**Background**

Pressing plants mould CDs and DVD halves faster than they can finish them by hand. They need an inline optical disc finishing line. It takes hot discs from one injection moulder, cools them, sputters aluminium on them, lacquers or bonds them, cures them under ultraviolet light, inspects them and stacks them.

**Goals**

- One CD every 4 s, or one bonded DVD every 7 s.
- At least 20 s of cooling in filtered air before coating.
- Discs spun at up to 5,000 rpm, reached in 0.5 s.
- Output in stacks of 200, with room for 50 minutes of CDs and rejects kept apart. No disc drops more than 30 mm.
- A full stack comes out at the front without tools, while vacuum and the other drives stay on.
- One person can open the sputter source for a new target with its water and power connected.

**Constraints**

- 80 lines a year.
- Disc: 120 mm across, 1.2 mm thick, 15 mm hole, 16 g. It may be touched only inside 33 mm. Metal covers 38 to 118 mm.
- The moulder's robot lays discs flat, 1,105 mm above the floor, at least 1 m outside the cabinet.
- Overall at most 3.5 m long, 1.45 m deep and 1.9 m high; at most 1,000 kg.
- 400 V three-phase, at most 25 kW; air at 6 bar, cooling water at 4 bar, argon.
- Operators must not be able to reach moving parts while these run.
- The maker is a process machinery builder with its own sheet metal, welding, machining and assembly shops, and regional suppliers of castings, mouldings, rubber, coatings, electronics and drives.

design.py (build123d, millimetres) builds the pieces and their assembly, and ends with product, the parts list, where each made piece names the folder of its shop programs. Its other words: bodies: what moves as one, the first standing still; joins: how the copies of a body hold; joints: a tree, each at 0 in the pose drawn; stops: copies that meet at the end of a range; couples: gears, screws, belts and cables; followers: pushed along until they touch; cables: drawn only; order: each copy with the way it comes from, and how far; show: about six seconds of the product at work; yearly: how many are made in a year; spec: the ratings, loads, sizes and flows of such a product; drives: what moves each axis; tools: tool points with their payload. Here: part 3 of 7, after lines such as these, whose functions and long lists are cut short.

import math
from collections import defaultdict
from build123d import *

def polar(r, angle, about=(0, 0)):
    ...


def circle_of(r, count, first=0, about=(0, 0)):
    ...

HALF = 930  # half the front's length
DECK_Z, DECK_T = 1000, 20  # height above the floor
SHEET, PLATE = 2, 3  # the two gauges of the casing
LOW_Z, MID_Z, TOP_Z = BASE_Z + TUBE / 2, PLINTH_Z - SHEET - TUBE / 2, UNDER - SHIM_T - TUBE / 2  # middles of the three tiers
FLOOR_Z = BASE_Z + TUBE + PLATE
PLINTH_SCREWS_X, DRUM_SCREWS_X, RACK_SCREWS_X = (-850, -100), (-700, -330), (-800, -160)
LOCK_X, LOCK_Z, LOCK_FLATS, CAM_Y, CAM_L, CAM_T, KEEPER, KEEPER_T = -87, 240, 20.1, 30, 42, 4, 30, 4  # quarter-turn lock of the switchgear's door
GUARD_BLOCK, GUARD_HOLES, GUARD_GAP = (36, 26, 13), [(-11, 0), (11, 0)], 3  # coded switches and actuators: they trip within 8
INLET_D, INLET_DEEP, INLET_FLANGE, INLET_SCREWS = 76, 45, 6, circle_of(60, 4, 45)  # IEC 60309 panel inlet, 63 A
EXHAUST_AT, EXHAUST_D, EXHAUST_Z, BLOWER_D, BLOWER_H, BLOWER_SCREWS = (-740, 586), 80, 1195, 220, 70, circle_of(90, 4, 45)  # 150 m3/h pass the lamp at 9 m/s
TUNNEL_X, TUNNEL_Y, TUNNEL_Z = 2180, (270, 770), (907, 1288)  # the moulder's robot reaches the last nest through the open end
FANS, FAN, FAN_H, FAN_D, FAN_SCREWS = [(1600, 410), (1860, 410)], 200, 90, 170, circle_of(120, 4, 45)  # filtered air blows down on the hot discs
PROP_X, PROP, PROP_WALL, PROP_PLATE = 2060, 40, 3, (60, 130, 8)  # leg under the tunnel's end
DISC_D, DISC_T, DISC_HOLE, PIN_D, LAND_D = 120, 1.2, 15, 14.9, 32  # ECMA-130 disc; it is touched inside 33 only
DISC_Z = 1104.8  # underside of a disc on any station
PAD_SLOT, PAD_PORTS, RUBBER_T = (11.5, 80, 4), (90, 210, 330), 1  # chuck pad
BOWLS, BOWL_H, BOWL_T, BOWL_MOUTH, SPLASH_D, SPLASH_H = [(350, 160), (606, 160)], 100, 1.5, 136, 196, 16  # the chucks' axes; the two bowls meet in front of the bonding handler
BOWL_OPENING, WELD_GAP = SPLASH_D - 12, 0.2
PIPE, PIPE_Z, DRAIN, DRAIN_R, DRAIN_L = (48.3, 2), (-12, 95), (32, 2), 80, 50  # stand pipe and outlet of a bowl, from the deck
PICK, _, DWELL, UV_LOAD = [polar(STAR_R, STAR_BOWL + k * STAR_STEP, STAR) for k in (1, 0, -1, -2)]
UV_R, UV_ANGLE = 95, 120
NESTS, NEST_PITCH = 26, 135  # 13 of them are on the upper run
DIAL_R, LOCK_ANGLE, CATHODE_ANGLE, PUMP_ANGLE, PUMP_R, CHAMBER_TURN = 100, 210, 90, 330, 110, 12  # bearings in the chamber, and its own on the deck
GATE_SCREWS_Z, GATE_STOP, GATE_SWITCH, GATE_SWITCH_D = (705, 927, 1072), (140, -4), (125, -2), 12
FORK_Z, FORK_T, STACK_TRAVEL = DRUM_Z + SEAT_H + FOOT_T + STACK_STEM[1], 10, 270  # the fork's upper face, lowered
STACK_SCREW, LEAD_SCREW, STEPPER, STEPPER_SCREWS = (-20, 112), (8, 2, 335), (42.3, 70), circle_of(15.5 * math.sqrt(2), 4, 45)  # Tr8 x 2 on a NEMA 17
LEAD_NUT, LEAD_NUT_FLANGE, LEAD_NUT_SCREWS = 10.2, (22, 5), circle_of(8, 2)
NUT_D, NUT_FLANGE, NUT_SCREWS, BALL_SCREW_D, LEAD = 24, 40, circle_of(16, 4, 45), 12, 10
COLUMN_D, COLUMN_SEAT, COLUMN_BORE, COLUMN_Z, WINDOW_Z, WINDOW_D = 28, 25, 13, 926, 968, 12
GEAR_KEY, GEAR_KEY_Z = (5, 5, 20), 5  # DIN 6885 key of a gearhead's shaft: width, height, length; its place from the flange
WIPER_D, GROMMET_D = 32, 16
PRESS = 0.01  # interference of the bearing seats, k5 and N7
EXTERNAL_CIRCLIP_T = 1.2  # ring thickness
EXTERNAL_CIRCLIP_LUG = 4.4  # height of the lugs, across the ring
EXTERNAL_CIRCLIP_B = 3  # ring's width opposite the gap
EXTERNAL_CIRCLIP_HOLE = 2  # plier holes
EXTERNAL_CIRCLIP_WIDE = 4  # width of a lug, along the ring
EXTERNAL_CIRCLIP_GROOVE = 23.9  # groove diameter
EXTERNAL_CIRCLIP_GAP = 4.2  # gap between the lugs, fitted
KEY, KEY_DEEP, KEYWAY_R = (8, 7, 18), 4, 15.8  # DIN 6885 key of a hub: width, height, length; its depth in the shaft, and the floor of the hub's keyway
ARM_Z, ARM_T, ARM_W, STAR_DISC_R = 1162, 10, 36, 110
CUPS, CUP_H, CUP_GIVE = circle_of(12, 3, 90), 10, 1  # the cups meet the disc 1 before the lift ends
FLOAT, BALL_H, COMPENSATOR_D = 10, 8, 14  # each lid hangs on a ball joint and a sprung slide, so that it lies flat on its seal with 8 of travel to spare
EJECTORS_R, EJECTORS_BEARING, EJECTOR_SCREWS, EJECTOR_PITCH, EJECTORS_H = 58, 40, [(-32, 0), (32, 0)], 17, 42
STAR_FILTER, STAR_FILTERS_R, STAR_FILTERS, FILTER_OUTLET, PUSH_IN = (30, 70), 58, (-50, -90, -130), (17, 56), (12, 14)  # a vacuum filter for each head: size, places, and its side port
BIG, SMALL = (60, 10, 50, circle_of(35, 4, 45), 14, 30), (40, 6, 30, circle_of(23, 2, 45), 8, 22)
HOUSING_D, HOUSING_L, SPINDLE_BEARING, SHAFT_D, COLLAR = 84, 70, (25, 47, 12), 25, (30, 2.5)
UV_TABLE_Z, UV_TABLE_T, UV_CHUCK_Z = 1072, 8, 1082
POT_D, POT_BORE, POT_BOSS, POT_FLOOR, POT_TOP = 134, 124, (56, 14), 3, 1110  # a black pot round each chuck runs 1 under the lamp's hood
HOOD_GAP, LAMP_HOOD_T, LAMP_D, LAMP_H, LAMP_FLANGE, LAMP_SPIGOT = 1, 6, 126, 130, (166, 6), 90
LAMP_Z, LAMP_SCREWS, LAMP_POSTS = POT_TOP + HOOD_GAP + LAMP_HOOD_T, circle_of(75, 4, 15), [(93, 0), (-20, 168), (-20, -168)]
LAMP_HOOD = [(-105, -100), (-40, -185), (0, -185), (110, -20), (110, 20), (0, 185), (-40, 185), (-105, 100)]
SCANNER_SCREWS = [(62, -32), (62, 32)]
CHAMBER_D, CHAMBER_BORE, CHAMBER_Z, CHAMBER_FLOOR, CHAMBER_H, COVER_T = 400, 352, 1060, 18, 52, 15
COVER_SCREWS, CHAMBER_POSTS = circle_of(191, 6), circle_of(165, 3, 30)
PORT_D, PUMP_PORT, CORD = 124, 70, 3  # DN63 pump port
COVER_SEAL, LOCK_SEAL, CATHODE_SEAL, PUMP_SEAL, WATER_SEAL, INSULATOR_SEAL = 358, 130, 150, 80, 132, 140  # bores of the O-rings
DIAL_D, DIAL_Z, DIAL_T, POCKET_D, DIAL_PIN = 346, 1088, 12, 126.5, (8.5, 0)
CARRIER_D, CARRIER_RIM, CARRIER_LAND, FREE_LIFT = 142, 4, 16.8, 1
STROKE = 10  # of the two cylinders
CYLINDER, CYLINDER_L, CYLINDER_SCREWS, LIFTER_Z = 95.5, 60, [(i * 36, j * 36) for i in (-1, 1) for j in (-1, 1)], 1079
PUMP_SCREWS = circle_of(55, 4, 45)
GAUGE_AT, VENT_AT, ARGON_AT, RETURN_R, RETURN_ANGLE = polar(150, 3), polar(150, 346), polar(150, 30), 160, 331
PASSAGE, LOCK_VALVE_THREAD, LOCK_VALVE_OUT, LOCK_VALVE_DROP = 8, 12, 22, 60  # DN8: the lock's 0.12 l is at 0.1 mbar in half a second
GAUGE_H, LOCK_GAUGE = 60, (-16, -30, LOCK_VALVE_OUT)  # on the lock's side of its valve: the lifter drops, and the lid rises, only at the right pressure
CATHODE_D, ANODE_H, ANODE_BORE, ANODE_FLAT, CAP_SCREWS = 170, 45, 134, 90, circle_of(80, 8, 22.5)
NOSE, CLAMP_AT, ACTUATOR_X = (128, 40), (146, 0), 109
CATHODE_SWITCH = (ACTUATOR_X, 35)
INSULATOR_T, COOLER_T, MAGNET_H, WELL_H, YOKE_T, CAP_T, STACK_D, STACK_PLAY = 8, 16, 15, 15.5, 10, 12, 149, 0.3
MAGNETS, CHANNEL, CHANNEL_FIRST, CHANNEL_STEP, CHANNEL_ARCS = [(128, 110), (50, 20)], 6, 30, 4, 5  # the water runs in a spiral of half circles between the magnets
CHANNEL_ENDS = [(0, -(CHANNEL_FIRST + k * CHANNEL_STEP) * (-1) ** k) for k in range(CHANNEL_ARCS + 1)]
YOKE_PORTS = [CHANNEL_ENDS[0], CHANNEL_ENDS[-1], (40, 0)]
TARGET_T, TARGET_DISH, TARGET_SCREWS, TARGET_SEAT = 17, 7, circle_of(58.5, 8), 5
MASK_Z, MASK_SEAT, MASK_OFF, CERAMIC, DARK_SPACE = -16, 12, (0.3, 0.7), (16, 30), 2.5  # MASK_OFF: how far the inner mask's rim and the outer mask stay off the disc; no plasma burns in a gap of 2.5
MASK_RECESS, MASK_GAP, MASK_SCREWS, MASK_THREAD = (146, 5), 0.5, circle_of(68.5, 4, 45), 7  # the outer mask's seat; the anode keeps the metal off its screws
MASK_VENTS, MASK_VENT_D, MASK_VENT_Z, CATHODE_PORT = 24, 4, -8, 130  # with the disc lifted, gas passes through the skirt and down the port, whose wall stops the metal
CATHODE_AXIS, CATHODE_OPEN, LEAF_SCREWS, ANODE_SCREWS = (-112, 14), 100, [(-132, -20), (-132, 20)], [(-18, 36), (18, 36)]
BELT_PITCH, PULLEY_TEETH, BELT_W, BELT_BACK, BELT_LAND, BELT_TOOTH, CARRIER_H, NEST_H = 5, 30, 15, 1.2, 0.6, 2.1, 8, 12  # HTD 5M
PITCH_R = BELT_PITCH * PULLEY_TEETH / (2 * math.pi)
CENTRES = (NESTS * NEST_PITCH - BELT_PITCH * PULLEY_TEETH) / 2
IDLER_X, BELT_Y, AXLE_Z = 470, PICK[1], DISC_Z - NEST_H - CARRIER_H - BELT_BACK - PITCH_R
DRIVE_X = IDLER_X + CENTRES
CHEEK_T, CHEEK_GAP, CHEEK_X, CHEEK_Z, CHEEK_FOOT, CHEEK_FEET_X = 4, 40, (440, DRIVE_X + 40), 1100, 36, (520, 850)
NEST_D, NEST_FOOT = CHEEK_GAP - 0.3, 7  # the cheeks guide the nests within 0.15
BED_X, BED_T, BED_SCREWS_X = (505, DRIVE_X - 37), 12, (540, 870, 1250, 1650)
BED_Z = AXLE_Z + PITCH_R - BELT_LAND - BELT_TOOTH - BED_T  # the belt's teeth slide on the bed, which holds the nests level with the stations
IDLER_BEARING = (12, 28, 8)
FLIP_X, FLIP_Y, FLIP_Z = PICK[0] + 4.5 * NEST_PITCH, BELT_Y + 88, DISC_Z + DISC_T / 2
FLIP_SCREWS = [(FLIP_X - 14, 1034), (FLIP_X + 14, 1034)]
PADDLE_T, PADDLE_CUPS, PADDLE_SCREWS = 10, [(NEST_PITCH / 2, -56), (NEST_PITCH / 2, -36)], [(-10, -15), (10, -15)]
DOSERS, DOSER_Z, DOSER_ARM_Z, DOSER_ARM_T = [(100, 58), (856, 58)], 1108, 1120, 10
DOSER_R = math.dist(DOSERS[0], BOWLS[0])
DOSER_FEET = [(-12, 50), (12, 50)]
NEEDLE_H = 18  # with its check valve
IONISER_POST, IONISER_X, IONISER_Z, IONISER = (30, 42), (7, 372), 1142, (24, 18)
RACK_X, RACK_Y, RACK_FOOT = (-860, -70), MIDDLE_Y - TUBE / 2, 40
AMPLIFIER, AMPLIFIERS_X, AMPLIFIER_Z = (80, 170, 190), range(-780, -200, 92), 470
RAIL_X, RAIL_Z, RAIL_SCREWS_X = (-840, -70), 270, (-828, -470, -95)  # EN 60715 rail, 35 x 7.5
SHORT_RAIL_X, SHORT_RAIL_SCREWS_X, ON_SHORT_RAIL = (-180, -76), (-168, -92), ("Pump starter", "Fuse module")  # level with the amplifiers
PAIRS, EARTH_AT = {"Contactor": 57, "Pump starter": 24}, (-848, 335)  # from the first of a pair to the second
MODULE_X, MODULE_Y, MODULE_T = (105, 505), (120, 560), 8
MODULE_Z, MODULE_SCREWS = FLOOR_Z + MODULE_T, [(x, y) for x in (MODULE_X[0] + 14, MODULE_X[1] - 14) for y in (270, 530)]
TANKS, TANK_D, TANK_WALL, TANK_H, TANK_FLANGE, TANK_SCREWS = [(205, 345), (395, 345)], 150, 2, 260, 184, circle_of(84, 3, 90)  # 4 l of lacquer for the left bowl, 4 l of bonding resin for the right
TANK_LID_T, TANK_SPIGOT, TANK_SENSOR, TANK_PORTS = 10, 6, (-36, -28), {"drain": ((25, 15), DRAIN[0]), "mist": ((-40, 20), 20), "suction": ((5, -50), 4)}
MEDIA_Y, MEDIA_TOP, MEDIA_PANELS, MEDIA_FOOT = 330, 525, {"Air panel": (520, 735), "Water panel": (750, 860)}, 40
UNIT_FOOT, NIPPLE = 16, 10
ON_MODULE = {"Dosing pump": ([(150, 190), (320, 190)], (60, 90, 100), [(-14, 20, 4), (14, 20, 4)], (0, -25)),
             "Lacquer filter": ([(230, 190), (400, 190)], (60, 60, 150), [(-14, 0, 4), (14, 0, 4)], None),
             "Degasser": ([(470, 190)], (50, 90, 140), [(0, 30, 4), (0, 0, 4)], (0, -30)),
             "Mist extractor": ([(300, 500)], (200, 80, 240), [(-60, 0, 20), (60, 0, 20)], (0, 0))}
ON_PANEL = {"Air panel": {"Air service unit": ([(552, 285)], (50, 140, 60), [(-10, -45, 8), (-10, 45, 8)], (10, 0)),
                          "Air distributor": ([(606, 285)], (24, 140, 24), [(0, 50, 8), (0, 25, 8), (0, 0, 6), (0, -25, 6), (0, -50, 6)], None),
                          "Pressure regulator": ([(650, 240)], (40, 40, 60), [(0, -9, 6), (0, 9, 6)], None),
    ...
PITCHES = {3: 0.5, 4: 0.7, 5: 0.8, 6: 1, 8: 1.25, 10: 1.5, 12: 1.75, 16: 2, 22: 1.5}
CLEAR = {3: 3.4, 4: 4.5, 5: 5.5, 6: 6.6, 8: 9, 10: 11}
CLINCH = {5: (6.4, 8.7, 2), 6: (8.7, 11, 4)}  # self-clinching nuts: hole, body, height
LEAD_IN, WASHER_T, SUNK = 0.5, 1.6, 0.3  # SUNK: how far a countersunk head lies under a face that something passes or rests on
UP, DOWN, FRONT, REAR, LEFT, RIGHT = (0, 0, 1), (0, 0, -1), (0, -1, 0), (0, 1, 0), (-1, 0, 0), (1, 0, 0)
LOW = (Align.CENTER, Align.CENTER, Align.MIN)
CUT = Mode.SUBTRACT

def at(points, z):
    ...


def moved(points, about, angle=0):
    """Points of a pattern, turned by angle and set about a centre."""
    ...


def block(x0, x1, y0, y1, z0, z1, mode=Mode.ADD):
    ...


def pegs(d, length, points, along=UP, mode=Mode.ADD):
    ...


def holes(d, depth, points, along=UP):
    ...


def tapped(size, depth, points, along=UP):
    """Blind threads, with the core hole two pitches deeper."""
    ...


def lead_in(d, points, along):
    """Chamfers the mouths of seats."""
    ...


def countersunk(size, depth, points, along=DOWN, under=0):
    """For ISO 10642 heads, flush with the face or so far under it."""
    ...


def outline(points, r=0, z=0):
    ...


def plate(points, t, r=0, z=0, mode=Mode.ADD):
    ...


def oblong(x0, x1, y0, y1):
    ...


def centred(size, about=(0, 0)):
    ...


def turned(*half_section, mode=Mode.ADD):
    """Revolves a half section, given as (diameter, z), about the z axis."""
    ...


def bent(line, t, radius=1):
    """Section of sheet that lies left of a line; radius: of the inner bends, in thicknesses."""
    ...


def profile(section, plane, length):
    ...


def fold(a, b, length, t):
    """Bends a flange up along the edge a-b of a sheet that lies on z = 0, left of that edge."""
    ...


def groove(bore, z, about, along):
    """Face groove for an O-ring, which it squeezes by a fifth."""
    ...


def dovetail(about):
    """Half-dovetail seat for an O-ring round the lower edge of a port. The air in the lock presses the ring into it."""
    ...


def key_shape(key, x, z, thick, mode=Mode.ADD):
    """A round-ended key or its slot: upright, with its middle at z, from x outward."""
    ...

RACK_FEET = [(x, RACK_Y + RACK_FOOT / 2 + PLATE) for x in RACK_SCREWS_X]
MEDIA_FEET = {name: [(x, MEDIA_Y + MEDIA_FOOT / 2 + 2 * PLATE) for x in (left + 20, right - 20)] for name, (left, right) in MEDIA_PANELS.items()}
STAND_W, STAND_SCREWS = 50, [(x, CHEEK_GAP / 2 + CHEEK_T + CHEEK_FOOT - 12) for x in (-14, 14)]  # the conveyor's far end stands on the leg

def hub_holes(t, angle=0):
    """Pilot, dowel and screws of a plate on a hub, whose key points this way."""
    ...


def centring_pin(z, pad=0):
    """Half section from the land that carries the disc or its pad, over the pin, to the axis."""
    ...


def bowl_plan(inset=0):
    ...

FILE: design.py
def make_bowl_floor():
    with BuildPart() as floor:
        extrude(bowl_plan(), SHEET, UP)
        holes(PIPE[0] + WELD_GAP, SHEET, [(0, 0, 0)])
        holes(DRAIN[0] + WELD_GAP, SHEET, [(0, DRAIN_R, 0)])
    return floor.part


def make_bowl_top():
    with BuildPart() as top:
        extrude(bowl_plan(), SHEET, UP)
        holes(BOWL_OPENING, SHEET, [(0, 0, 0)])
    return top.part


def make_stand_pipe():
    return ring(PIPE[0], PIPE[0] - 2 * PIPE[1], PIPE_Z[1] - PIPE_Z[0])


def make_drain_pipe():
    return ring(DRAIN[0], DRAIN[0] - 2 * DRAIN[1], DRAIN_L)


def make_splash_ring():
    spigot = BOWL_OPENING - 1
    with BuildPart() as splash:  # what it catches drips from the spigot into the bowl
        turned((spigot - 5, -5), (spigot - 2, -5), (spigot, -4), (spigot, 0), (SPLASH_D, 0), (SPLASH_D, 4), (SPLASH_D - 8, 8), (BOWL_MOUTH + 4, SPLASH_H), (BOWL_MOUTH, SPLASH_H), (BOWL_MOUTH, SPLASH_H - 3), (spigot - 5, 3))
    return splash.part


def make_doser_bracket():
    top, t = DOSER_Z + CHEEK_T - DECK_Z, CHEEK_T
    with BuildPart() as bracket:
        profile(bent([(-26, top - t), (32, top - t), (32, 0), (62, 0)], t), Plane.YZ.offset(-24), 48)
        holes(SMALL[2] + 0.4, t, [(0, 0, top)], DOWN)
        holes(4, t, at(moved(SMALL[3], (0, 0), 90), top), DOWN)
        holes(6, t, at(DOSER_FEET, 0))
    return bracket.part


def make_dosing_arm():
    with BuildPart() as part:
        with BuildSketch():
            Circle(12)
            Rectangle(DOSER_R, 10, align=(Align.MIN, Align.CENTER))
            with Locations((DOSER_R, 0)):
                Circle(6)
        extrude(amount=DOSER_ARM_T)
        holes(SMALL[4], DOSER_ARM_T, [(0, 0, 0)])
        holes(5, DOSER_ARM_T, [(DOSER_R, 0, 0)])
        holes(4, 12, [(0, 0, DOSER_ARM_T / 2)], FRONT)
    return part.part


UV_PLACES = [(UV_R, 0), (-UV_R, 0)]


def make_uv_table():
    with BuildPart() as table:
        with BuildSketch():
            SlotCenterToCenter(2 * UV_R, 64)
        extrude(amount=UV_TABLE_T)
        hub_holes(UV_TABLE_T)
        holes(SMALL[2] + 0.4, UV_TABLE_T, at(UV_PLACES, 0))
        holes(CLEAR[4], UV_TABLE_T, at([p for place in UV_PLACES for p in moved(SMALL[3], place)], 0))
        holes(24, UV_TABLE_T, [(x / 2, 0, 0) for x, _ in UV_PLACES])
    return table.part


def make_uv_chuck():
    land = DISC_Z - UV_CHUCK_Z
    with BuildPart() as chuck:
        turned((0, 0), (23, 0), (24, 0.5), (24, land - 6), (DISC_D - 5, land - 6), (DISC_D - 4, land - 5.5), (DISC_D - 4, land - 2), (LAND_D, land - 2), *centring_pin(land, RUBBER_T))
        holes(SMALL[4], 14, [(0, 0, 0)])
        holes(22, 4, at(circle_of(38, 6), land - 6))
        holes(4, 12, [(0, 0, 6)], FRONT)
    return chuck.part


def make_light_baffle():
    (boss, under), top = POT_BOSS, POT_TOP - UV_TABLE_Z - UV_TABLE_T
    with BuildPart() as pot:
        turned((26, -4), (SMALL[2] - 1, -4), (SMALL[2], -3.5), (SMALL[2], 0), (boss, 0), (boss, under), (POT_D, under), (POT_D, top), (POT_BORE, top), (POT_BORE, under + POT_FLOOR), (26, under + POT_FLOOR))
        tapped(4, 13, at(SMALL[3], 0))
        holes(5, boss, [(0, 0, UV_CHUCK_Z + 6 - UV_TABLE_Z - UV_TABLE_T)], FRONT)  # way to the chuck's set screw
    return pot.part


def make_lamp_hood():
    """It reaches 30 or more beyond the pot, so that what passes the gap ends on its black underside."""
    with BuildPart() as hood:
        plate(LAMP_HOOD, LAMP_HOOD_T, 12)
        holes(DISC_D + 1, LAMP_HOOD_T, [(0, 0, 0)])
        holes(5, LAMP_HOOD_T, at(LAMP_SCREWS, 0))
        holes(7, LAMP_HOOD_T, at(LAMP_POSTS, 0))
    return hood.part


# ---------------------------------------------------------------- sputter unit
LOCK_AT, CATHODE_AT, PUMP_AT = polar(DIAL_R, LOCK_ANGLE), polar(DIAL_R, CATHODE_ANGLE), polar(PUMP_R, PUMP_ANGLE)
COVER_Z = CHAMBER_Z + CHAMBER_H + COVER_T
CHAMBER_M8 = moved(CYLINDER_SCREWS, LOCK_AT, LOCK_ANGLE) + moved(CYLINDER_SCREWS, CATHODE_AT) + moved(PUMP_SCREWS, PUMP_AT, PUMP_ANGLE) + CHAMBER_POSTS
COVER_M3 = moved(MASK_SCREWS, CATHODE_AT)
COVER_M6 = moved(LEAF_SCREWS, CATHODE_AT) + [polar(RETURN_R, RETURN_ANGLE)]
COVER_M4, COVER_M8 = moved(moved(GUARD_HOLES, CATHODE_SWITCH), CATHODE_AT), moved([CLAMP_AT], CATHODE_AT)


def make_chamber_post():
    height = CHAMBER_Z - DECK_Z
    with BuildPart() as part:
        turned((CLEAR[8], 0), (29, 0), (30, 0.5), (30, height - 0.5), (29, height), (CLEAR[8], height))
    return part.part


def make_chamber():
    with BuildPart() as chamber:
        pegs(CHAMBER_D, CHAMBER_H, [(0, 0, 0)])
        holes(CHAMBER_BORE, CHAMBER_H, [(0, 0, CHAMBER_FLOOR)])
        groove(COVER_SEAL, CHAMBER_H, (0, 0), DOWN)
        tapped(6, 14, at(COVER_SCREWS, CHAMBER_H), DOWN)
        for d, depth in ((BIG[2], 3.5), (40, 10.5), (SHAFT_D + 2, CHAMBER_FLOOR)):  # pilot, shaft seal, shaft
            holes(d, depth, [(0, 0, 0)])
        tapped(5, 12, at(moved(BIG[3], (0, 0), LOCK_ANGLE), 0))
        for d, depth in ((28, 5), (20.5, CHAMBER_FLOOR)):  # rod seal, rod
            holes(d, depth, at([LOCK_AT, CATHODE_AT], 0))
        for d, mouth in ((BIG[2], (0, 0, 0)), (40, (0, 0, 3.5)), (28, (*LOCK_AT, 0)), (28, (*CATHODE_AT, 0))):
            lead_in(d, [mouth], UP)
        holes(PUMP_PORT, CHAMBER_FLOOR, at([PUMP_AT], 0))
        groove(PUMP_SEAL, 0, PUMP_AT, UP)
        tapped(8, 12, at(CHAMBER_M8, 0))
    return chamber.part


def make_chamber_cover():
    with BuildPart() as cover:
        pegs(CHAMBER_D, COVER_T, [(0, 0, 0)])
        holes(CLEAR[6], COVER_T, at(COVER_SCREWS, 0))
        holes(PORT_D, COVER_T, at([LOCK_AT], 0))
        holes(CATHODE_PORT, COVER_T, at([CATHODE_AT], 0))
        dovetail(LOCK_AT)
        groove(LOCK_SEAL, COVER_T, LOCK_AT, DOWN)
        groove(CATHODE_SEAL, COVER_T, CATHODE_AT, DOWN)
        holes(*MASK_RECESS, at([CATHODE_AT], COVER_T), DOWN)
        holes(3, MASK_THREAD, at(COVER_M3, COVER_T - MASK_RECESS[1]), DOWN)
        holes(3 - PITCHES[3], COVER_T, at(COVER_M3, 0))  # open below, so that they trap no air
        for size, depth, places in ((4, 9, COVER_M4), (6, 10, COVER_M6), (8, 9, COVER_M8)):
            tapped(size, depth, at(places, COVER_T), DOWN)
        holes(10, COVER_T, at([GAUGE_AT, VENT_AT], 0))
        holes(5, COVER_T, at([ARGON_AT], 0))
        mouth = (*polar(CHAMBER_D / 2, LOCK_ANGLE), COVER_T / 2)  # side passage that pumps and vents the lock
        for d, depth in ((PASSAGE, 50), (LOCK_VALVE_THREAD - 1, 12), (LOCK_VALVE_THREAD, 10)):
            holes(d, depth, [mouth], (*polar(-1, LOCK_ANGLE), 0))
    return cover.part


def make_dial():
    with BuildPart() as dial:
        pegs(DIAL_D, DIAL_T, [(0, 0, 0)])
        holes(POCKET_D, DIAL_T, at(circle_of(DIAL_R, 3), 0))
        holes(56, DIAL_T, at(circle_of(128, 3, 60), 0))
        holes(8.5, DIAL_T, [(0, 0, 0)])
        holes(4, DIAL_T, at([DIAL_PIN], 0))
    return dial.part


def make_disc_carrier():
    boss, rim = POCKET_D - 0.5, DIAL_T + CARRIER_RIM
    with BuildPart() as carrier:
        turned((0, DIAL_T), (boss - 12, DIAL_T), (boss - 12, 0), (boss - 2, 0), (boss, 1), (boss, DIAL_T), (CARRIER_D, DIAL_T), (CARRIER_D, rim), (LAND_D, rim), *centring_pin(CARRIER_LAND))
    return carrier.part


def make_lifter_plate():
    t = DIAL_Z - FREE_LIFT - LIFTER_Z
    with BuildPart() as lifter:
        pegs(POCKET_D - 4.5, t, [(0, 0, 0)])
        countersunk(8, t, [(0, 0, t)])
    return lifter.part


def make_outer_mask():
    """It is screwed to the cover, which takes its heat, and ends a little higher than the inner one, so that it clears the disc's rim."""
    flange, seat, top = MASK_RECESS[0] - 0.4, -MASK_RECESS[1], -MASK_GAP
    with BuildPart() as mask:
        turned((118, MASK_Z + MASK_OFF[1]), (PORT_D - 0.4, MASK_Z + MASK_OFF[1]), (PORT_D - 0.4, seat), (flange, seat), (flange, top), (118, top))
        countersunk(3, top - seat, at(MASK_SCREWS, top))
        for outward in at(circle_of(1, MASK_VENTS), 0):
            holes(MASK_VENT_D, PORT_D / 2, [(0, 0, MASK_VENT_Z)], outward)
    return mask.part


def make_inner_mask():
    """It hangs on a ceramic post, which cools it, and so floats; its collar keeps the metal off the ceramic. Only its middle touches the disc."""
    face = ANODE_H + INSULATOR_T - TARGET_T
    top, floor, bore = face - DARK_SPACE, face - CERAMIC[1], CERAMIC[0] + 3
    with BuildPart() as mask:
        turned((18, MASK_Z), (LAND_D, MASK_Z), (LAND_D, MASK_Z + MASK_OFF[0]), (38, MASK_Z + MASK_OFF[0]), (38, MASK_Z + 3), (24, MASK_Z + 15), (24, top), (bore, top), (bore, floor), (CLEAR[6], floor), (CLEAR[6], MASK_Z + MASK_SEAT), (18, MASK_Z + MASK_SEAT))
    return mask.part


ACTUATOR_AT = (ACTUATOR_X, GUARD_BLOCK[2] + GUARD_GAP + GUARD_BLOCK[1] / 2)
ACTUATOR_SCREWS = moved(GUARD_HOLES, ACTUATOR_AT)


def make_anode_body():
    with BuildPart() as body:
        with BuildSketch() as shape:
            Circle(CATHODE_D / 2)
            Polygon((-ANODE_FLAT, 30), (-ANODE_FLAT, -30), polar(CATHODE_D / 2, 230), polar(CATHODE_D / 2, 130), align=None)
            Rectangle(*NOSE, align=(Align.MIN, Align.CENTER))  # for the clamp and the switch's actuator
            fillet([corner for corner in shape.vertices() if 0 < corner.X < CATHODE_D / 2 and abs(corner.Y) < NOSE[1]], 9)
        extrude(amount=ANODE_H)
        holes(ANODE_BORE, ANODE_H, [(0, 0, 0)])
        tapped(5, 14, at(CAP_SCREWS, ANODE_H), DOWN)
        tapped(6, 12, [(-ANODE_FLAT, y, z) for y, z in ANODE_SCREWS], RIGHT)
        tapped(4, 9, [(x, NOSE[1] / 2, z) for x, z in ACTUATOR_SCREWS], FRONT)
    return body.part


def ring(outer, inner, height):
    with BuildPart() as part:
        pegs(outer, height, [(0, 0, 0)])
        holes(inner, height, [(0, 0, 0)])
    return part.part


def make_insulator():
    rim, step = STACK_D, 0.8 * CORD
    with BuildPart() as insulator:  # an O-ring lies round each of its two lands
        turned((ANODE_BORE, 0), (INSULATOR_SEAL, 0), (INSULATOR_SEAL, step), (rim, step), (rim, INSULATOR_T - step), (INSULATOR_SEAL, INSULATOR_T - step), (INSULATOR_SEAL, INSULATOR_T), (ANODE_BORE, INSULATOR_T))
    return insulator.part


def make_target():
    """Eight screws round its rim, and the ceramic post in its middle, press it on the cooling plate."""
    with BuildPart() as target:
        turned((CLEAR[6], 0), (96, 0), (106, -TARGET_DISH), (128, -TARGET_DISH), (128, TARGET_T), (CLEAR[6], TARGET_T))
        holes(CLEAR[4], TARGET_T, at(TARGET_SCREWS, 0))
        holes(8, TARGET_DISH + TARGET_SEAT, at(TARGET_SCREWS, -TARGET_DISH))
    return target.part

def make_cooling_plate():
    """8 l/min cross it at 1.4 m/s; the target's mean 2.3 kW leave the wall 25 K over the water."""
    top = COOLER_T + WELL_H
    with BuildPart() as cooler:
        pegs(STACK_D, top, [(0, 0, 0)])
        with BuildSketch(Plane.XY.offset(COOLER_T)):
            for outer, inner in MAGNETS:
                Circle(outer / 2 + 0.2)
                Circle(inner / 2 - 0.2, mode=CUT)
            for (_, start), (_, end) in zip(CHANNEL_ENDS, CHANNEL_ENDS[1:]):
                SlotArc(Edge.make_three_point_arc((0, start), ((end - start) / 2, (start + end) / 2), (0, end)), CHANNEL)
        extrude(amount=WELL_H, mode=CUT)
        groove(WATER_SEAL, top, (0, 0), DOWN)
        tapped(6, 10, [(0, 0, 0)])
        tapped(4, 10, at(TARGET_SCREWS, 0))
    return cooler.part


def make_magnet_yoke():
    with BuildPart() as yoke:
        pegs(STACK_D, YOKE_T, [(0, 0, 0)])
        holes(10, YOKE_T, at(YOKE_PORTS, 0))
    return yoke.part


STACK_H = INSULATOR_T + COOLER_T + WELL_H + YOKE_T


def make_cathode_cap():
    top, bore = STACK_H + CAP_T, STACK_D + STACK_PLAY
    with BuildPart() as cap:  # its bore centres insulator, cooling plate and yoke
        turned((bore, 1.5), (bore + 2, 0.5), (CATHODE_D, 0.5), (CATHODE_D, top - 1), (CATHODE_D - 2, top), (0, top), (0, STACK_H), (bore, STACK_H))
        holes(CLEAR[5], top, at(CAP_SCREWS, 0))
        holes(20, CAP_T, at(YOKE_PORTS, STACK_H))
    return cap.part


def make_clamp_ring():
    """Spreads the 7 kN of water pressure and seals over the plastic cap."""
    with BuildPart() as clamp:
        pegs(CATHODE_D + 4, PLATE, [(0, 0, 0)])
        holes(130, PLATE, [(0, 0, 0)])
        holes(CLEAR[5], PLATE, at(CAP_SCREWS, 0))
    return clamp.part


# ---------------------------------------------------------------- cooling conveyor and flipper
def cheek(way):
    """way: 1 if the machine's x runs along x, -1 if against it."""
    (x0, x1), foot_end, bed = CHEEK_X, HALF - 10, BED_Z + BED_T / 2
    corners = [(x0, DECK_Z), (foot_end, DECK_Z), (foot_end, DECK_Z + 18), (x1, DECK_Z + 18), (x1, CHEEK_Z), (x0, CHEEK_Z)]
    plate([(way * x, z) for x, z in corners], CHEEK_T)
    fold((min(way * x0, way * foot_end), DECK_Z), (max(way * x0, way * foot_end), DECK_Z), CHEEK_FOOT, CHEEK_T)
    holes(7, CHEEK_T, [(way * x, DECK_Z, CHEEK_FOOT - 12) for x in CHEEK_FEET_X], REAR)
    holes(CLEAR[5], CHEEK_T, [(way * BED_SCREWS_X[0], bed, 0)])
    with BuildSketch() as slots:
        with Locations([(way * x, bed) for x in (*BED_SCREWS_X[1:], PROP_X)]):  # the first screw locates the bed, the others have play along it
            SlotCenterToCenter(2, CLEAR[5])
        with Locations((way * (IDLER_X + 2), AXLE_Z)):  # the idler slides to tighten the belt
            SlotCenterToCenter(12, CLEAR[6])
    extrude(slots.sketch, CHEEK_T, mode=CUT)


def make_front_cheek():
    with BuildPart() as part:
        cheek(1)
    return part.part


# The nests fill the channel between the cheeks, so nothing stands out of their inner faces: servo and flipper hang on countersunk screws, with the nuts outside.
BELT_SERVO_SCREWS = moved(BIG[3], (DRIVE_X, AXLE_Z))


def make_rear_cheek():
    with BuildPart() as part:
        cheek(-1)
        holes(BIG[2] + 0.4, CHEEK_T, [(-DRIVE_X, AXLE_Z, 0)])
        countersunk(5, CHEEK_T, [(-x, z, 0) for x, z in BELT_SERVO_SCREWS + FLIP_SCREWS], UP, SUNK)
    return part.part


def make_belt_bed():
    with BuildPart() as bed:
        block(*BED_X, -CHEEK_GAP / 2, CHEEK_GAP / 2, 0, BED_T)
        for side in (-1, 1):
            tapped(5, 12, [(x, side * CHEEK_GAP / 2, BED_T / 2) for x in (*BED_SCREWS_X, PROP_X)], (0, -side, 0))
    return bed.part


def make_conveyor_stand():
    face, floor, bed = CHEEK_GAP / 2 + CHEEK_T, TUNNEL_Z[0] + SHEET, BED_Z + BED_T / 2
    with BuildPart() as stand:
        profile(bent([(face, bed + 12), (face, floor), (face + CHEEK_FOOT, floor)], CHEEK_T), Plane.YZ.offset(-STAND_W / 2), STAND_W)
        holes(6, CHEEK_T, [(0, face, bed)], REAR)
        holes(7, CHEEK_T, at(STAND_SCREWS, floor))
    return stand.part


def make_idler_axle():
    d, half = IDLER_BEARING[0], CHEEK_GAP / 2
    with BuildPart() as axle:
        turned((0, -half), (d + 3, -half), (d + 3, -10), (d + PRESS, -10), (d + PRESS, half - 0.5), (d - 1, half), (0, half))
        tapped(6, 12, [(0, 0, -half)])
        tapped(6, 12, [(0, 0, half)], DOWN)
    return axle.part


def make_idler_spacer():
    return ring(IDLER_BEARING[0] + 3, IDLER_BEARING[0] + 0.2, CHEEK_GAP / 2 - 10)


def make_idler():
    rim, seat, width = 2 * (PITCH_R - BELT_LAND), IDLER_BEARING[1] - PRESS, IDLER_BEARING[2]
    with BuildPart() as idler:  # teeth left off
        turned((seat + 1, -10), (51, -10), (51, -8.5), (rim, -8.5), (rim, 8.5), (51, 8.5), (51, 10), (seat + 1, 10), (seat, 9.5), (seat, 10 - width), (seat - 4, 10 - width), (seat - 4, width - 10),
               (seat, width - 10), (seat, -9.5))
    return idler.part


def on_belt(k):
    """Seat of the kth nest, seen from the idler's axis with the belt's width along z."""
    s, arc, r = PICK[0] - IDLER_X + k * NEST_PITCH, math.pi * PITCH_R, PITCH_R + BELT_BACK + CARRIER_H
    x, turn = (s, 0) if s < CENTRES else (CENTRES, math.degrees((s - CENTRES) / PITCH_R)) if s < CENTRES + arc else (2 * CENTRES + arc - s, 180)
    return Pos(x, 0, 0) * Rot(0, 0, -turn) * Pos(0, r, 0) * Rot(-90, 0, 0)


def make_conveyor_belt():
    with BuildPart() as belt:
        with BuildSketch(Plane.XY.offset(-BELT_W / 2)):  # drawn without its teeth
            with Locations((CENTRES / 2, 0)):
                SlotCenterToCenter(CENTRES, 2 * (PITCH_R + BELT_BACK))
                SlotCenterToCenter(CENTRES, 2 * (PITCH_R - BELT_LAND), mode=CUT)
        extrude(amount=BELT_W)
        with Locations(*[on_belt(k) * Rot(180, 0, 0) for k in range(NESTS)]):
            Cylinder(6, CARRIER_H + 1, align=LOW)
            Cylinder(2, CARRIER_H - 0.5, align=LOW, mode=CUT)
    return belt.part


def make_nest():
    with BuildPart() as nest:
        turned((0, 0), (NEST_D - 1, 0), (NEST_D, 0.5), (NEST_D, NEST_FOOT), (LAND_D, NEST_FOOT), *centring_pin(NEST_H))
        holes(CLEAR[4], NEST_H + 5, [(0, 0, 0)])
        holes(8, NEST_H, [(0, 0, 10)])
    return nest.part


def make_flipper_bracket():
    inner, face = BELT_Y + CHEEK_GAP / 2 + CHEEK_T, FLIP_Y
    with BuildPart() as bracket:
        profile(bent([(inner + CHEEK_T, 1022), (inner + CHEEK_T, 1054), (face, 1054), (face, FLIP_Z + 26)], CHEEK_T), Plane.YZ.offset(FLIP_X - 25), 50)
        holes(6, CHEEK_T, [(x, inner, z) for x, z in FLIP_SCREWS], REAR)
        holes(SMALL[2] + 0.4, CHEEK_T, [(FLIP_X, face, FLIP_Z)], FRONT)
        holes(4, CHEEK_T, [(x, face, z) for x, z in moved(SMALL[3], (FLIP_X, FLIP_Z))], FRONT)
    return bracket.part


PADDLE_TOP = CUP_GIVE - CUP_H - DISC_T / 2  # from the flipper's axis


def make_flipper_hub():
    with BuildPart() as hub:
        block(-15, 15, -23, -7, PADDLE_TOP, PADDLE_TOP + 20)
        holes(SMALL[4], 16, [(0, -7, 0)], FRONT)
        holes(4, 20, at(PADDLE_SCREWS, PADDLE_TOP))
        holes(4, 12, [(0, -15, 0)])
    return hub.part


def make_flipper_paddle():
    with BuildPart() as paddle:
        plate([(-18, -7), (-18, -23), (20, -23), (59, -62), (75, -62), (75, -29), (52, -29), (30, -7)], PADDLE_T, 3)
        holes(CLEAR[4], PADDLE_T, at(PADDLE_SCREWS, 0))
        holes(5, PADDLE_T, at(PADDLE_CUPS, 0))
    return paddle.part


AMPLIFIER_SCREWS = [(x, AMPLIFIER_Z + side * (AMPLIFIER[2] / 2 + 9)) for x in AMPLIFIERS_X for side in (-1, 1)]
RAIL_SCREWS = [(x, RAIL_Z) for x in RAIL_SCREWS_X] + [(x, AMPLIFIER_Z) for x in SHORT_RAIL_SCREWS_X]
RACK_NUTS = AMPLIFIER_SCREWS + RAIL_SCREWS


def make_rack_plate():
    face, foot = RACK_Y - PLATE, FLOOR_Z
    with BuildPart() as rack:
        profile(bent([(face, MID_Z + 20), (face, foot), (RACK_Y + RACK_FOOT, foot)], PLATE), Plane.YZ.offset(RACK_X[0]), RACK_X[1] - RACK_X[0])
        holes(8, PLATE, at(RACK_FEET, foot))
        holes(8, PLATE, [(x, face, MID_Z) for x in RACK_SCREWS_X], REAR)
        holes(CLINCH[5][0], PLATE, [(x, face, z) for x, z in RACK_NUTS], REAR)
        holes(CLINCH[6][0], PLATE, [(EARTH_AT[0], face, EARTH_AT[1])], REAR)
    return rack.part


# ---------------------------------------------------------------- lacquer module and media panels
def unit_screws(units):
    return [(x, y + side * (size[1] + UNIT_FOOT) / 2) for places, size, _, _ in units.values() for x, y in places for side in (-1, 1)]


MODULE_TAPS = unit_screws(ON_MODULE) + [p for tank in TANKS for p in moved(TANK_SCREWS, tank)]


def make_module_base():
    with BuildPart() as base:
        plate(oblong(*MODULE_X, *MODULE_Y), MODULE_T, 8)
        holes(8, MODULE_T, at(MODULE_SCREWS, 0))
        holes(5, MODULE_T, at(MODULE_TAPS, 0))
    return base.part


def make_tank_wall():
    return ring(TANK_D, TANK_D - 2 * TANK_WALL, TANK_H)


def make_tank_floor():
    with BuildPart() as floor:
        pegs(TANK_FLANGE, PLATE, [(0, 0, 0)])
        holes(6, PLATE, at(TANK_SCREWS, 0))
    return floor.part


def make_tank_lid():
    """Black, so that no light cures the lacquer. The hoses are pushed into it."""
    spigot, rim = TANK_D - 2 * TANK_WALL - 1, TANK_D + 6
    with BuildPart() as lid:
        turned((0, -TANK_SPIGOT), (spigot - 3, -TANK_SPIGOT), (spigot, 1.5 - TANK_SPIGOT), (spigot, 0), (rim, 0), (rim, TANK_LID_T - 1), (rim - 2, TANK_LID_T), (0, TANK_LID_T))
        for place, d in [*TANK_PORTS.values(), (TANK_SENSOR, 12)]:
            holes(d, TANK_SPIGOT + TANK_LID_T, at([place], -TANK_SPIGOT))
    return lid.part


def media_panel(name):
    left, right = MEDIA_PANELS[name]
    with BuildPart() as panel:
        profile(bent([(MEDIA_Y, MEDIA_TOP), (MEDIA_Y, FLOOR_Z), (MEDIA_Y + PLATE + MEDIA_FOOT, FLOOR_Z)], PLATE), Plane.YZ.offset(left), right - left)
        holes(8, PLATE, at(MEDIA_FEET[name], FLOOR_Z))
        holes(CLINCH[5][0], PLATE, [(x, MEDIA_Y, z) for x, z in unit_screws(ON_PANEL[name])], REAR)
    return panel.part


def make_air_panel():
    return media_panel("Air panel")


def make_water_panel():
    return media_panel("Water panel")


def servo(face, length, gearhead=0, union=0):
    """AC servo: the flange's face on z = 0, the body below, with relieved corners and a plug toward -y."""
    size, flange, pilot, screws, shaft, _ = face
    with BuildPart() as case:
        plate(centred((size, size)), flange, size / 15, -flange)
        pegs(pilot, 3, [(0, 0, 0)])
        pegs(size * 0.93, max(gearhead, flange), [(0, 0, 0)], DOWN)
        plate(circle_of(size * 0.52, 8, 22.5), length - max(gearhead, flange), z=-length)
        block(-size / 6, size / 6, -size / 2 - 6, 0, 4 - length, 4 + size / 3 - length)
        holes(CLEAR[5 if size > 50 else 4], flange, at(screws, -flange))
        holes(shaft + 0.1, 28, [(0, 0, 3)], DOWN)
        if union:  # rotary union, with a connector for 4 mm hose
            pegs(30, union - 10, [(0, 0, -length)], DOWN)
            pegs(9, union, [(0, 0, -length)], DOWN)
    return case.part


def servo_shaft(face, keyed=False, bore=0):
    """With a flat toward -y for the set screw."""
    d, length = face[4:]
    with BuildPart() as shaft:
        turned((0, -25), (d, -25), (d, length - 0.5), (d - 1, length), (0, length))
        block(-d, d, -d, 1 - d / 2, 6, length, CUT)
        if keyed:
            key_shape(GEAR_KEY, d / 2 - 3, GEAR_KEY_Z + GEAR_KEY[2] / 2, GEAR_KEY[1])
        if bore:
            holes(bore, length + 25, [(0, 0, -25)])
    return shaft.part


def make_ball_screw():
    with BuildPart() as screw:
        turned((0, -25), (BIG[4], -25), (BIG[4], 10), (BALL_SCREW_D, 10), (BALL_SCREW_D, 88), (0, 88))
    return screw.part


def make_ball_nut():
    with BuildPart() as nut:
        turned((BALL_SCREW_D + 0.1, -10), (NUT_FLANGE, -10), (NUT_FLANGE, 0), (NUT_D, 0), (NUT_D, 24), (BALL_SCREW_D + 0.1, 24))
        holes(4, 10, at(NUT_SCREWS, -10))
    return nut.part


def make_stack_motor():
    side, length = STEPPER
    with BuildPart() as motor:
        plate(centred((side, side)), length, 5)
        pegs(22, 2, [(0, 0, length)])
        holes(LEAD_SCREW[0] + 0.1, 22, [(0, 0, length + 2)], DOWN)
        holes(3, 6, at(STEPPER_SCREWS, 0))
    return motor.part


def make_lead_screw():
    d, _, length = LEAD_SCREW
    with BuildPart() as screw:
        turned((0, -19), (d, -19), (d, length - 1), (d - 2, length), (0, length))
    return screw.part


def make_lead_nut():
    bore, (flange, t) = LEAD_SCREW[0] + 0.1, LEAD_NUT_FLANGE
    with BuildPart() as nut:
        turned((bore, -t), (flange, -t), (flange, 0), (LEAD_NUT, 0), (LEAD_NUT, FORK_T), (bore, FORK_T))
        holes(3, t, at(LEAD_NUT_SCREWS, -t))
    return nut.part


def inner_ring(bearing):
    bore, outside, width = bearing
    return ring(bore + (outside - bore) * 0.32, bore, width)


def outer_ring(bearing):
    bore, outside, width = bearing
    return ring(outside, bore + (outside - bore) * 0.32 + 0.1, width)


def make_parallel_key():
    with BuildPart() as key:
        key_shape(KEY, 0, 0, KEY[1])
    return key.part


def make_compensator():
    with BuildPart() as bush:
        turned((8.1, 0), (COMPENSATOR_D, 0), (COMPENSATOR_D, ARM_T), (20, ARM_T), (20, ARM_T + 5), (COMPENSATOR_D, ARM_T + 5), (COMPENSATOR_D, ARM_T + 16), (8.1, ARM_T + 16))
    return bush.part


def make_compensator_rod():
    """Its ball joint and spring are not drawn"""
    top = BALL_H + FLOAT + ARM_T + 16
    with BuildPart() as rod:
        turned((0, -6), (8, -6), (8, 0), (13, 0), (13, BALL_H), (8, BALL_H), (8, top), (12, top), (12, top + 4), (0, top + 4))
    return rod.part


def make_wiper_bush():
    with BuildPart() as bush:
        turned((COLUMN_D + 0.2, -DECK_T - 3), (WIPER_D - 1, -DECK_T - 3), (WIPER_D + 0.8, -DECK_T - 0.2), (WIPER_D, -DECK_T - 0.2), (WIPER_D, 0), (WIPER_D + 3, 0), (WIPER_D + 3, 2), (COLUMN_D + 0.2, 2))
        for half_x, half_y in ((1, WIPER_D), (WIPER_D, 1)):  # slits let the barb spring in
            block(-half_x, half_x, -half_y, half_y, -DECK_T - 3, -6, CUT)
    return bush.part


def o_ring(bore, cord=CORD):
    with BuildPart() as part:
        Torus((bore + cord) / 2, cord / 2)
    return part.part


def make_external_circlip_ring():
    inner = EXTERNAL_CIRCLIP_GROOVE / 2  # it sits on the groove's floor
    across = EXTERNAL_CIRCLIP_GAP / 2 + EXTERNAL_CIRCLIP_WIDE / 2  # from the middle to a plier hole
    with BuildPart() as ring:
        with BuildSketch() as flat:
            with Locations((0, 0.2 * EXTERNAL_CIRCLIP_B)):
                Circle(inner + 0.8 * EXTERNAL_CIRCLIP_B)  # off centre: the ring thins towards its lugs
            with Locations((-across, -0.6 * inner), (across, -0.6 * inner)):
                Rectangle(EXTERNAL_CIRCLIP_WIDE, inner + EXTERNAL_CIRCLIP_LUG, align=(Align.CENTER, Align.MAX))
            Circle(inner + EXTERNAL_CIRCLIP_LUG, mode=Mode.INTERSECT)
            Circle(inner, mode=Mode.SUBTRACT)
            Rectangle(EXTERNAL_CIRCLIP_GAP, inner + 2 * EXTERNAL_CIRCLIP_LUG, align=(Align.CENTER, Align.MAX), mode=Mode.SUBTRACT)
            fillet(flat.vertices(), 0.15 * EXTERNAL_CIRCLIP_B)
            down = math.sqrt((inner + EXTERNAL_CIRCLIP_LUG - EXTERNAL_CIRCLIP_HOLE) ** 2 - across**2)
            with Locations((-across, -down), (across, -down)):
                Circle(EXTERNAL_CIRCLIP_HOLE / 2, mode=Mode.SUBTRACT)  # for the pliers
        extrude(amount=EXTERNAL_CIRCLIP_T)
    return ring.part


def grommet(d, length):
    with BuildPart() as part:
        turned((d - 3, -length), (d + 0.2, -length), (d + 0.2, 0), (d + 3, 0), (d + 3, 1.5), (d - 3, 1.5))
    return part.part


def make_earth_lug():
    with BuildPart() as lug:
        pegs(12, 1.5, [(0, 0, 0)])
        block(-3, 3, -12, 0, 0, 1.5)
        pegs(8, 14, [(0, -10, 4.2)], FRONT)
        holes(6.4, 1.5, [(0, 0, 0)])
    return lug.part


def make_mains_inlet():
    with BuildPart() as inlet:
        turned((0, -INLET_DEEP), (INLET_D, -INLET_DEEP), (INLET_D, 0), (70, 0), (70, 90), (62, 90), (62, 20), (0, 20))
        plate(centred((104, 104)), INLET_FLANGE, 8)
        pegs(8, 40, at(circle_of(18, 5), 20))
        holes(CLEAR[5], INLET_FLANGE, at(INLET_SCREWS, 0))
    return inlet.part


def make_suction_cup():
    with BuildPart() as cup:
        turned((1.8, -3), (5.5, -3), (5.5, -5), (8, 0.4 - CUP_H), (8, -CUP_H), (5.3, 1.5 - CUP_H), (1.8, 1.5 - CUP_H))
    return cup.part


def make_cup_stem():
    with BuildPart() as stem:
        turned((1.8, 4.5), (5, 4.5), (5, 0), (7.6, 0), (7.6, -3), (1.8, -3))
    return stem.part


def fitting(thread, d, height, bore):
    """A screw-in part: its thread points down from z = 0."""
    length = 0.8 * thread
    with BuildPart() as part:
        turned((bore, -length), (thread, -length), (thread, 0), (d, 0), (d, height - 1), (d - 2, height), (bore, height))
    return part.part


def make_gate_switch():
    with BuildPart() as switch:
        turned((0, -4), (GATE_SWITCH_D, -4), (GATE_SWITCH_D, 0), (16, 0), (16, 4), (GATE_SWITCH_D, 4), (GATE_SWITCH_D, 36), (0, 36))
    return switch.part


def make_guard_block():
    with BuildPart() as part:
        plate(centred(GUARD_BLOCK[:2]), GUARD_BLOCK[2], 2)
        holes(CLEAR[4], GUARD_BLOCK[2], at(GUARD_HOLES, 0))
    return part.part


def make_door_lock():
    with BuildPart() as housing:
        turned((12.1, 0.2 - CAM_Y), (18, 0.2 - CAM_Y), (18, -14), (22, -14), (22, 0), (28, 0), (28, 3), (26, 4), (12.1, 4))
        for side in (-1, 1):
            block(*sorted((side * 10, side * 12)), -12, 12, -14, 0, CUT)
    return housing.part


def make_door_lock_wing():
    with BuildPart() as wing:
        turned((0, -CAM_Y), (12, -CAM_Y), (12, 4), (24, 4), (24, 22), (22, 24), (0, 24))
        plate(centred((8, 48)), 16, 3, 8)
        plate(centred((8, 8)), CAM_T, z=-CAM_Y - CAM_T)
        holes(6, 12, [(0, 0, -CAM_Y - CAM_T)])
        block(-1, 1, -4, 4, 14, 24, CUT)  # keyway
    return wing.part


def make_door_lock_cam():
    with BuildPart() as cam:
        plate(oblong(-9, CAM_L, -9, 9), CAM_T, 4)
        plate(centred((8.05, 8.05)), CAM_T, mode=CUT)
    return cam.part


def make_lid_knob():
    with BuildPart() as knob:
        turned((0, -10), (6, -10), (6, 0), (16, 0), (16, 9), (0, 9))
        with BuildSketch(Plane.XY.offset(9)):
            Circle(20)
            with PolarLocations(24, 5):
                Circle(8, mode=CUT)
        extrude(amount=12)
    return knob.part


def make_hatch_knob():
    with BuildPart() as knob:
        turned((6, 0), (16, 0), (14, 18), (25, 24), (25, 30), (20, 34), (0, 34), (0, 12), (6, 12))
    return knob.part


def make_cable_mount():
    with BuildPart() as mount:
        plate(centred((22, 16)), 14, 2)
        holes(5, 9, [(0, 0, 0)])
        block(-11, 11, -3, 3, 10.5, 12.5, CUT)  # for the tie
    return mount.part


def make_dosing_needle():
    with BuildPart() as needle:
        turned((1.2, -12.5), (2, -12.5), (2, -9), (5, -9), (5, 0), (10, 0), (10, NEEDLE_H), (1.2, NEEDLE_H))
    return needle.part


def make_lock_valve():
    with BuildPart() as valve:  # it screws in along z, and its body hangs along -y
        turned((PASSAGE, -8), (LOCK_VALVE_THREAD, -8), (LOCK_VALVE_THREAD, 0), (15, 0), (15, 7), (20, 7), (20, LOCK_VALVE_OUT + 14), (0, LOCK_VALVE_OUT + 14), (0, 10), (PASSAGE, 10))
        pegs(28, LOCK_VALVE_DROP, [(0, 0, LOCK_VALVE_OUT)], FRONT)
        pegs(20, -LOCK_GAUGE[0], [LOCK_GAUGE], RIGHT)
        holes(10, 10, [LOCK_GAUGE], RIGHT)
    return valve.part


def make_ceramic_post():
    d, length = CERAMIC
    with BuildPart() as part:
        turned((6, -length), (d, -length), (d, 0), (6, 0), (6, TARGET_T + 8), (0, TARGET_T + 8), (0, 12 - length), (6, 12 - length))
    return part.part


def make_swing_clamp():
    with BuildPart() as body:
        turned((0, -7), (8, -7), (8, 0), (26, 0), (26, ANODE_H), (10.1, ANODE_H), (10.1, 20), (0, 20))
        block(-9, -4, -9, -6, ANODE_H, ANODE_H + 5)  # the arm's two stops
        block(6, 9, 4, 9, ANODE_H, ANODE_H + 5)
    return body.part


def make_swing_clamp_arm():
    with BuildPart() as part:
        pegs(10, ANODE_H - 10, [(0, 0, 20)])
        block(-32, 0, -6, 6, ANODE_H, ANODE_H + 10)
        pegs(8, 60, [(-4, 0, ANODE_H + 11)], RIGHT)
    return part.part


def make_drive_pulley():
    rim = 2 * (PITCH_R - BELT_LAND)
    with BuildPart() as pulley:
        turned((BIG[4], 0), (33, 0), (33, 8), (51, 8), (51, 9.5), (rim, 9.5), (rim, 26.5), (51, 26.5), (51, 28), (BIG[4], 28))  # teeth left off
        holes(5, 17, [(0, 0, 4)], FRONT)
    return pulley.part


def make_lifter_cylinder():
    length = CYLINDER_L + STROKE
    with BuildPart() as body:
        plate(centred((CYLINDER, CYLINDER)), length, 8, -length)
        holes(8.5, length, at(CYLINDER_SCREWS, 0), DOWN)
        holes(20.1, 50, [(0, 0, 0)], DOWN)
    return body.part


def make_lifter_rod():
    top = LIFTER_Z - CHAMBER_Z
    with BuildPart() as rod:
        pegs(20, 50 + top, [(0, 0, -50)])
        holes(8, 18, [(0, 0, top)], DOWN)
    return rod.part


def make_turbo_pump():
    with BuildPart() as pump:
        turned((0, -20), (PUMP_PORT, -20), (PUMP_PORT, 0), (130, 0), (130, -12), (84, -12), (84, -30), (94, -40), (94, -150), (60, -150), (60, -185), (0, -185))
        holes(CLEAR[8], 12, at(PUMP_SCREWS, 0), DOWN)
        pegs(25, 62, [(0, 0, -125)], RIGHT)  # KF25 foreline
    return pump.part


def make_cathode_hinge_base():
    x, z = CATHODE_AXIS
    with BuildPart() as base:
        block(x - 46, x + 10, -30, 30, 0, 3.5)
        for y in (-30, 15.2):
            pegs(20, 14.8, [(x, y, z)], REAR)
            block(x - 10, x + 10, y, y + 14.8, 0, z)
        pegs(8, 60, [(x, -30, z)], REAR)
        heel = [polar(a, CATHODE_OPEN, polar(b, CATHODE_OPEN + 90, (x, z))) for a, b in ((14, 18), (14, 30))]  # the leaf lies on it when open
        profile(outline([(heel[0][0], 0), *heel, (heel[1][0], 0)]), Plane.XZ.offset(-8), 16)
        holes(CLEAR[6], 3.5, at(LEAF_SCREWS, 0))
    return base.part


def make_cathode_hinge_leaf():
    x, z = CATHODE_AXIS
    with BuildPart() as leaf:
        block(x + 14, -ANODE_FLAT, -27, 27, 5, ANODE_H - 1)
        pegs(20, 30, [(x, -15, z)], REAR)
        block(x, x + 14, -15, 15, z - 8, z + 8)
        holes(8.1, 30, [(x, -15, z)], REAR)
        holes(CLEAR[6], 8, [(-ANODE_FLAT, y, h) for y, h in ANODE_SCREWS], LEFT)
    return leaf.part


def make_uv_lamp():
    flange, t = LAMP_FLANGE
    with BuildPart() as lamp:
        turned((LAMP_D - 6, 0), (flange, 0), (flange, t), (LAMP_D, t), (LAMP_D, LAMP_H), (0, LAMP_H), (0, 85), (40, 85), (90, 60))
        pegs(14, 104, [(-52, 0, 45)], RIGHT)  # the quartz tube
        pegs(EXHAUST_D, LAMP_SPIGOT - 46, [(*polar(46, 180 - UV_ANGLE), EXHAUST_Z - LAMP_Z)], (*polar(1, 180 - UV_ANGLE), 0))
        holes(CLEAR[5], t, at(LAMP_SCREWS, 0))
    return lamp.part


def make_lamp_blower():
    with BuildPart() as blower:
        turned((EXHAUST_D - 4, PLATE), (EXHAUST_D, PLATE), (EXHAUST_D, 0), (BLOWER_D, 0), (BLOWER_D, 15 - BLOWER_H), (BLOWER_D - 60, -BLOWER_H), (EXHAUST_D, -BLOWER_H), (EXHAUST_D, -BLOWER_H - 20),
               (0, -BLOWER_H - 20), (0, -20), (EXHAUST_D - 4, -20))
        holes(6, 12, at(BLOWER_SCREWS, 0), DOWN)
    return blower.part


def make_tunnel_fan():
    with BuildPart() as fan:
        plate(centred((FAN, FAN)), FAN_H, 8)
        holes(FAN_D, 10, [(0, 0, 0), (0, 0, FAN_H - 10)])
        holes(5, 12, at(FAN_SCREWS, 0))
    return fan.part


def make_scanner():
    with BuildPart() as scanner:
        block(34, 90, -40, 40, 0, 6)
        block(34, 90, -22, 22, 0, 70)
        block(34, 62, -14, 14, 70, 96)
        block(20, 62, -8, 8, 84, 96)
        holes(CLEAR[5], 6, at(SCANNER_SCREWS, 0))
    return scanner.part


def make_ioniser_bar():
    w, h = IONISER
    with BuildPart() as bar:
        block(IONISER_X[0] - IONISER_POST[0], IONISER_X[1] - IONISER_POST[0], -w / 2 - 3, w / 2 - 3, 0, h)
        holes(CLEAR[6], h, [(0, 0, 0)])
        holes(11, h, [(0, 0, h - 8)])
    return bar.part


def make_ejector_block():
    with BuildPart() as manifold:
        block(-38, 38, -14, 14, 0, 10)
        for x in (-EJECTOR_PITCH, 0, EJECTOR_PITCH):
            block(x - 7.5, x + 7.5, -20, 20, 10, EJECTORS_H)
        holes(CLEAR[5], 10, at(EJECTOR_SCREWS, 0))
    return manifold.part


def make_vacuum_filter():
    (d, height), (out, z) = STAR_FILTER, FILTER_OUTLET
    with BuildPart() as body:
        turned((0, -9), (8, -9), (8, 0), (d - 4, 0), (d - 4, z - 12), (d, z - 12), (d, height - 5), (d - 10, height), (0, height))
        pegs(PUSH_IN[0] + 2, out, [(0, 0, z)], RIGHT)
        holes(5, 6, [(0, 0, height)], DOWN)
        holes(5, 6, [(out, 0, z)], LEFT)
    return body.part


def standoff(length):
    with BuildPart() as part:
        plate(circle_of(3.17, 6), length)
        pegs(3, 6, [(0, 0, 0)], DOWN)
        holes(3, 7, [(0, 0, length)], DOWN)
    return part.part


def make_amplifier():
    w, deep, h = AMPLIFIER
    with BuildPart() as amplifier:
        block(-w / 2, w / 2, -h / 2, h / 2, 0, deep)
        block(-w / 2, w / 2, -h / 2 - 18, h / 2 + 18, 0, 3)
        for k in (-1, 0, 1):  # a socket for each axis
            block(-12, 12, 45 * k - 12, 45 * k + 12, deep, deep + 12)
        holes(6, 3, [(0, side * (h / 2 + 9), 0) for side in (-1, 1)])
    return amplifier.part
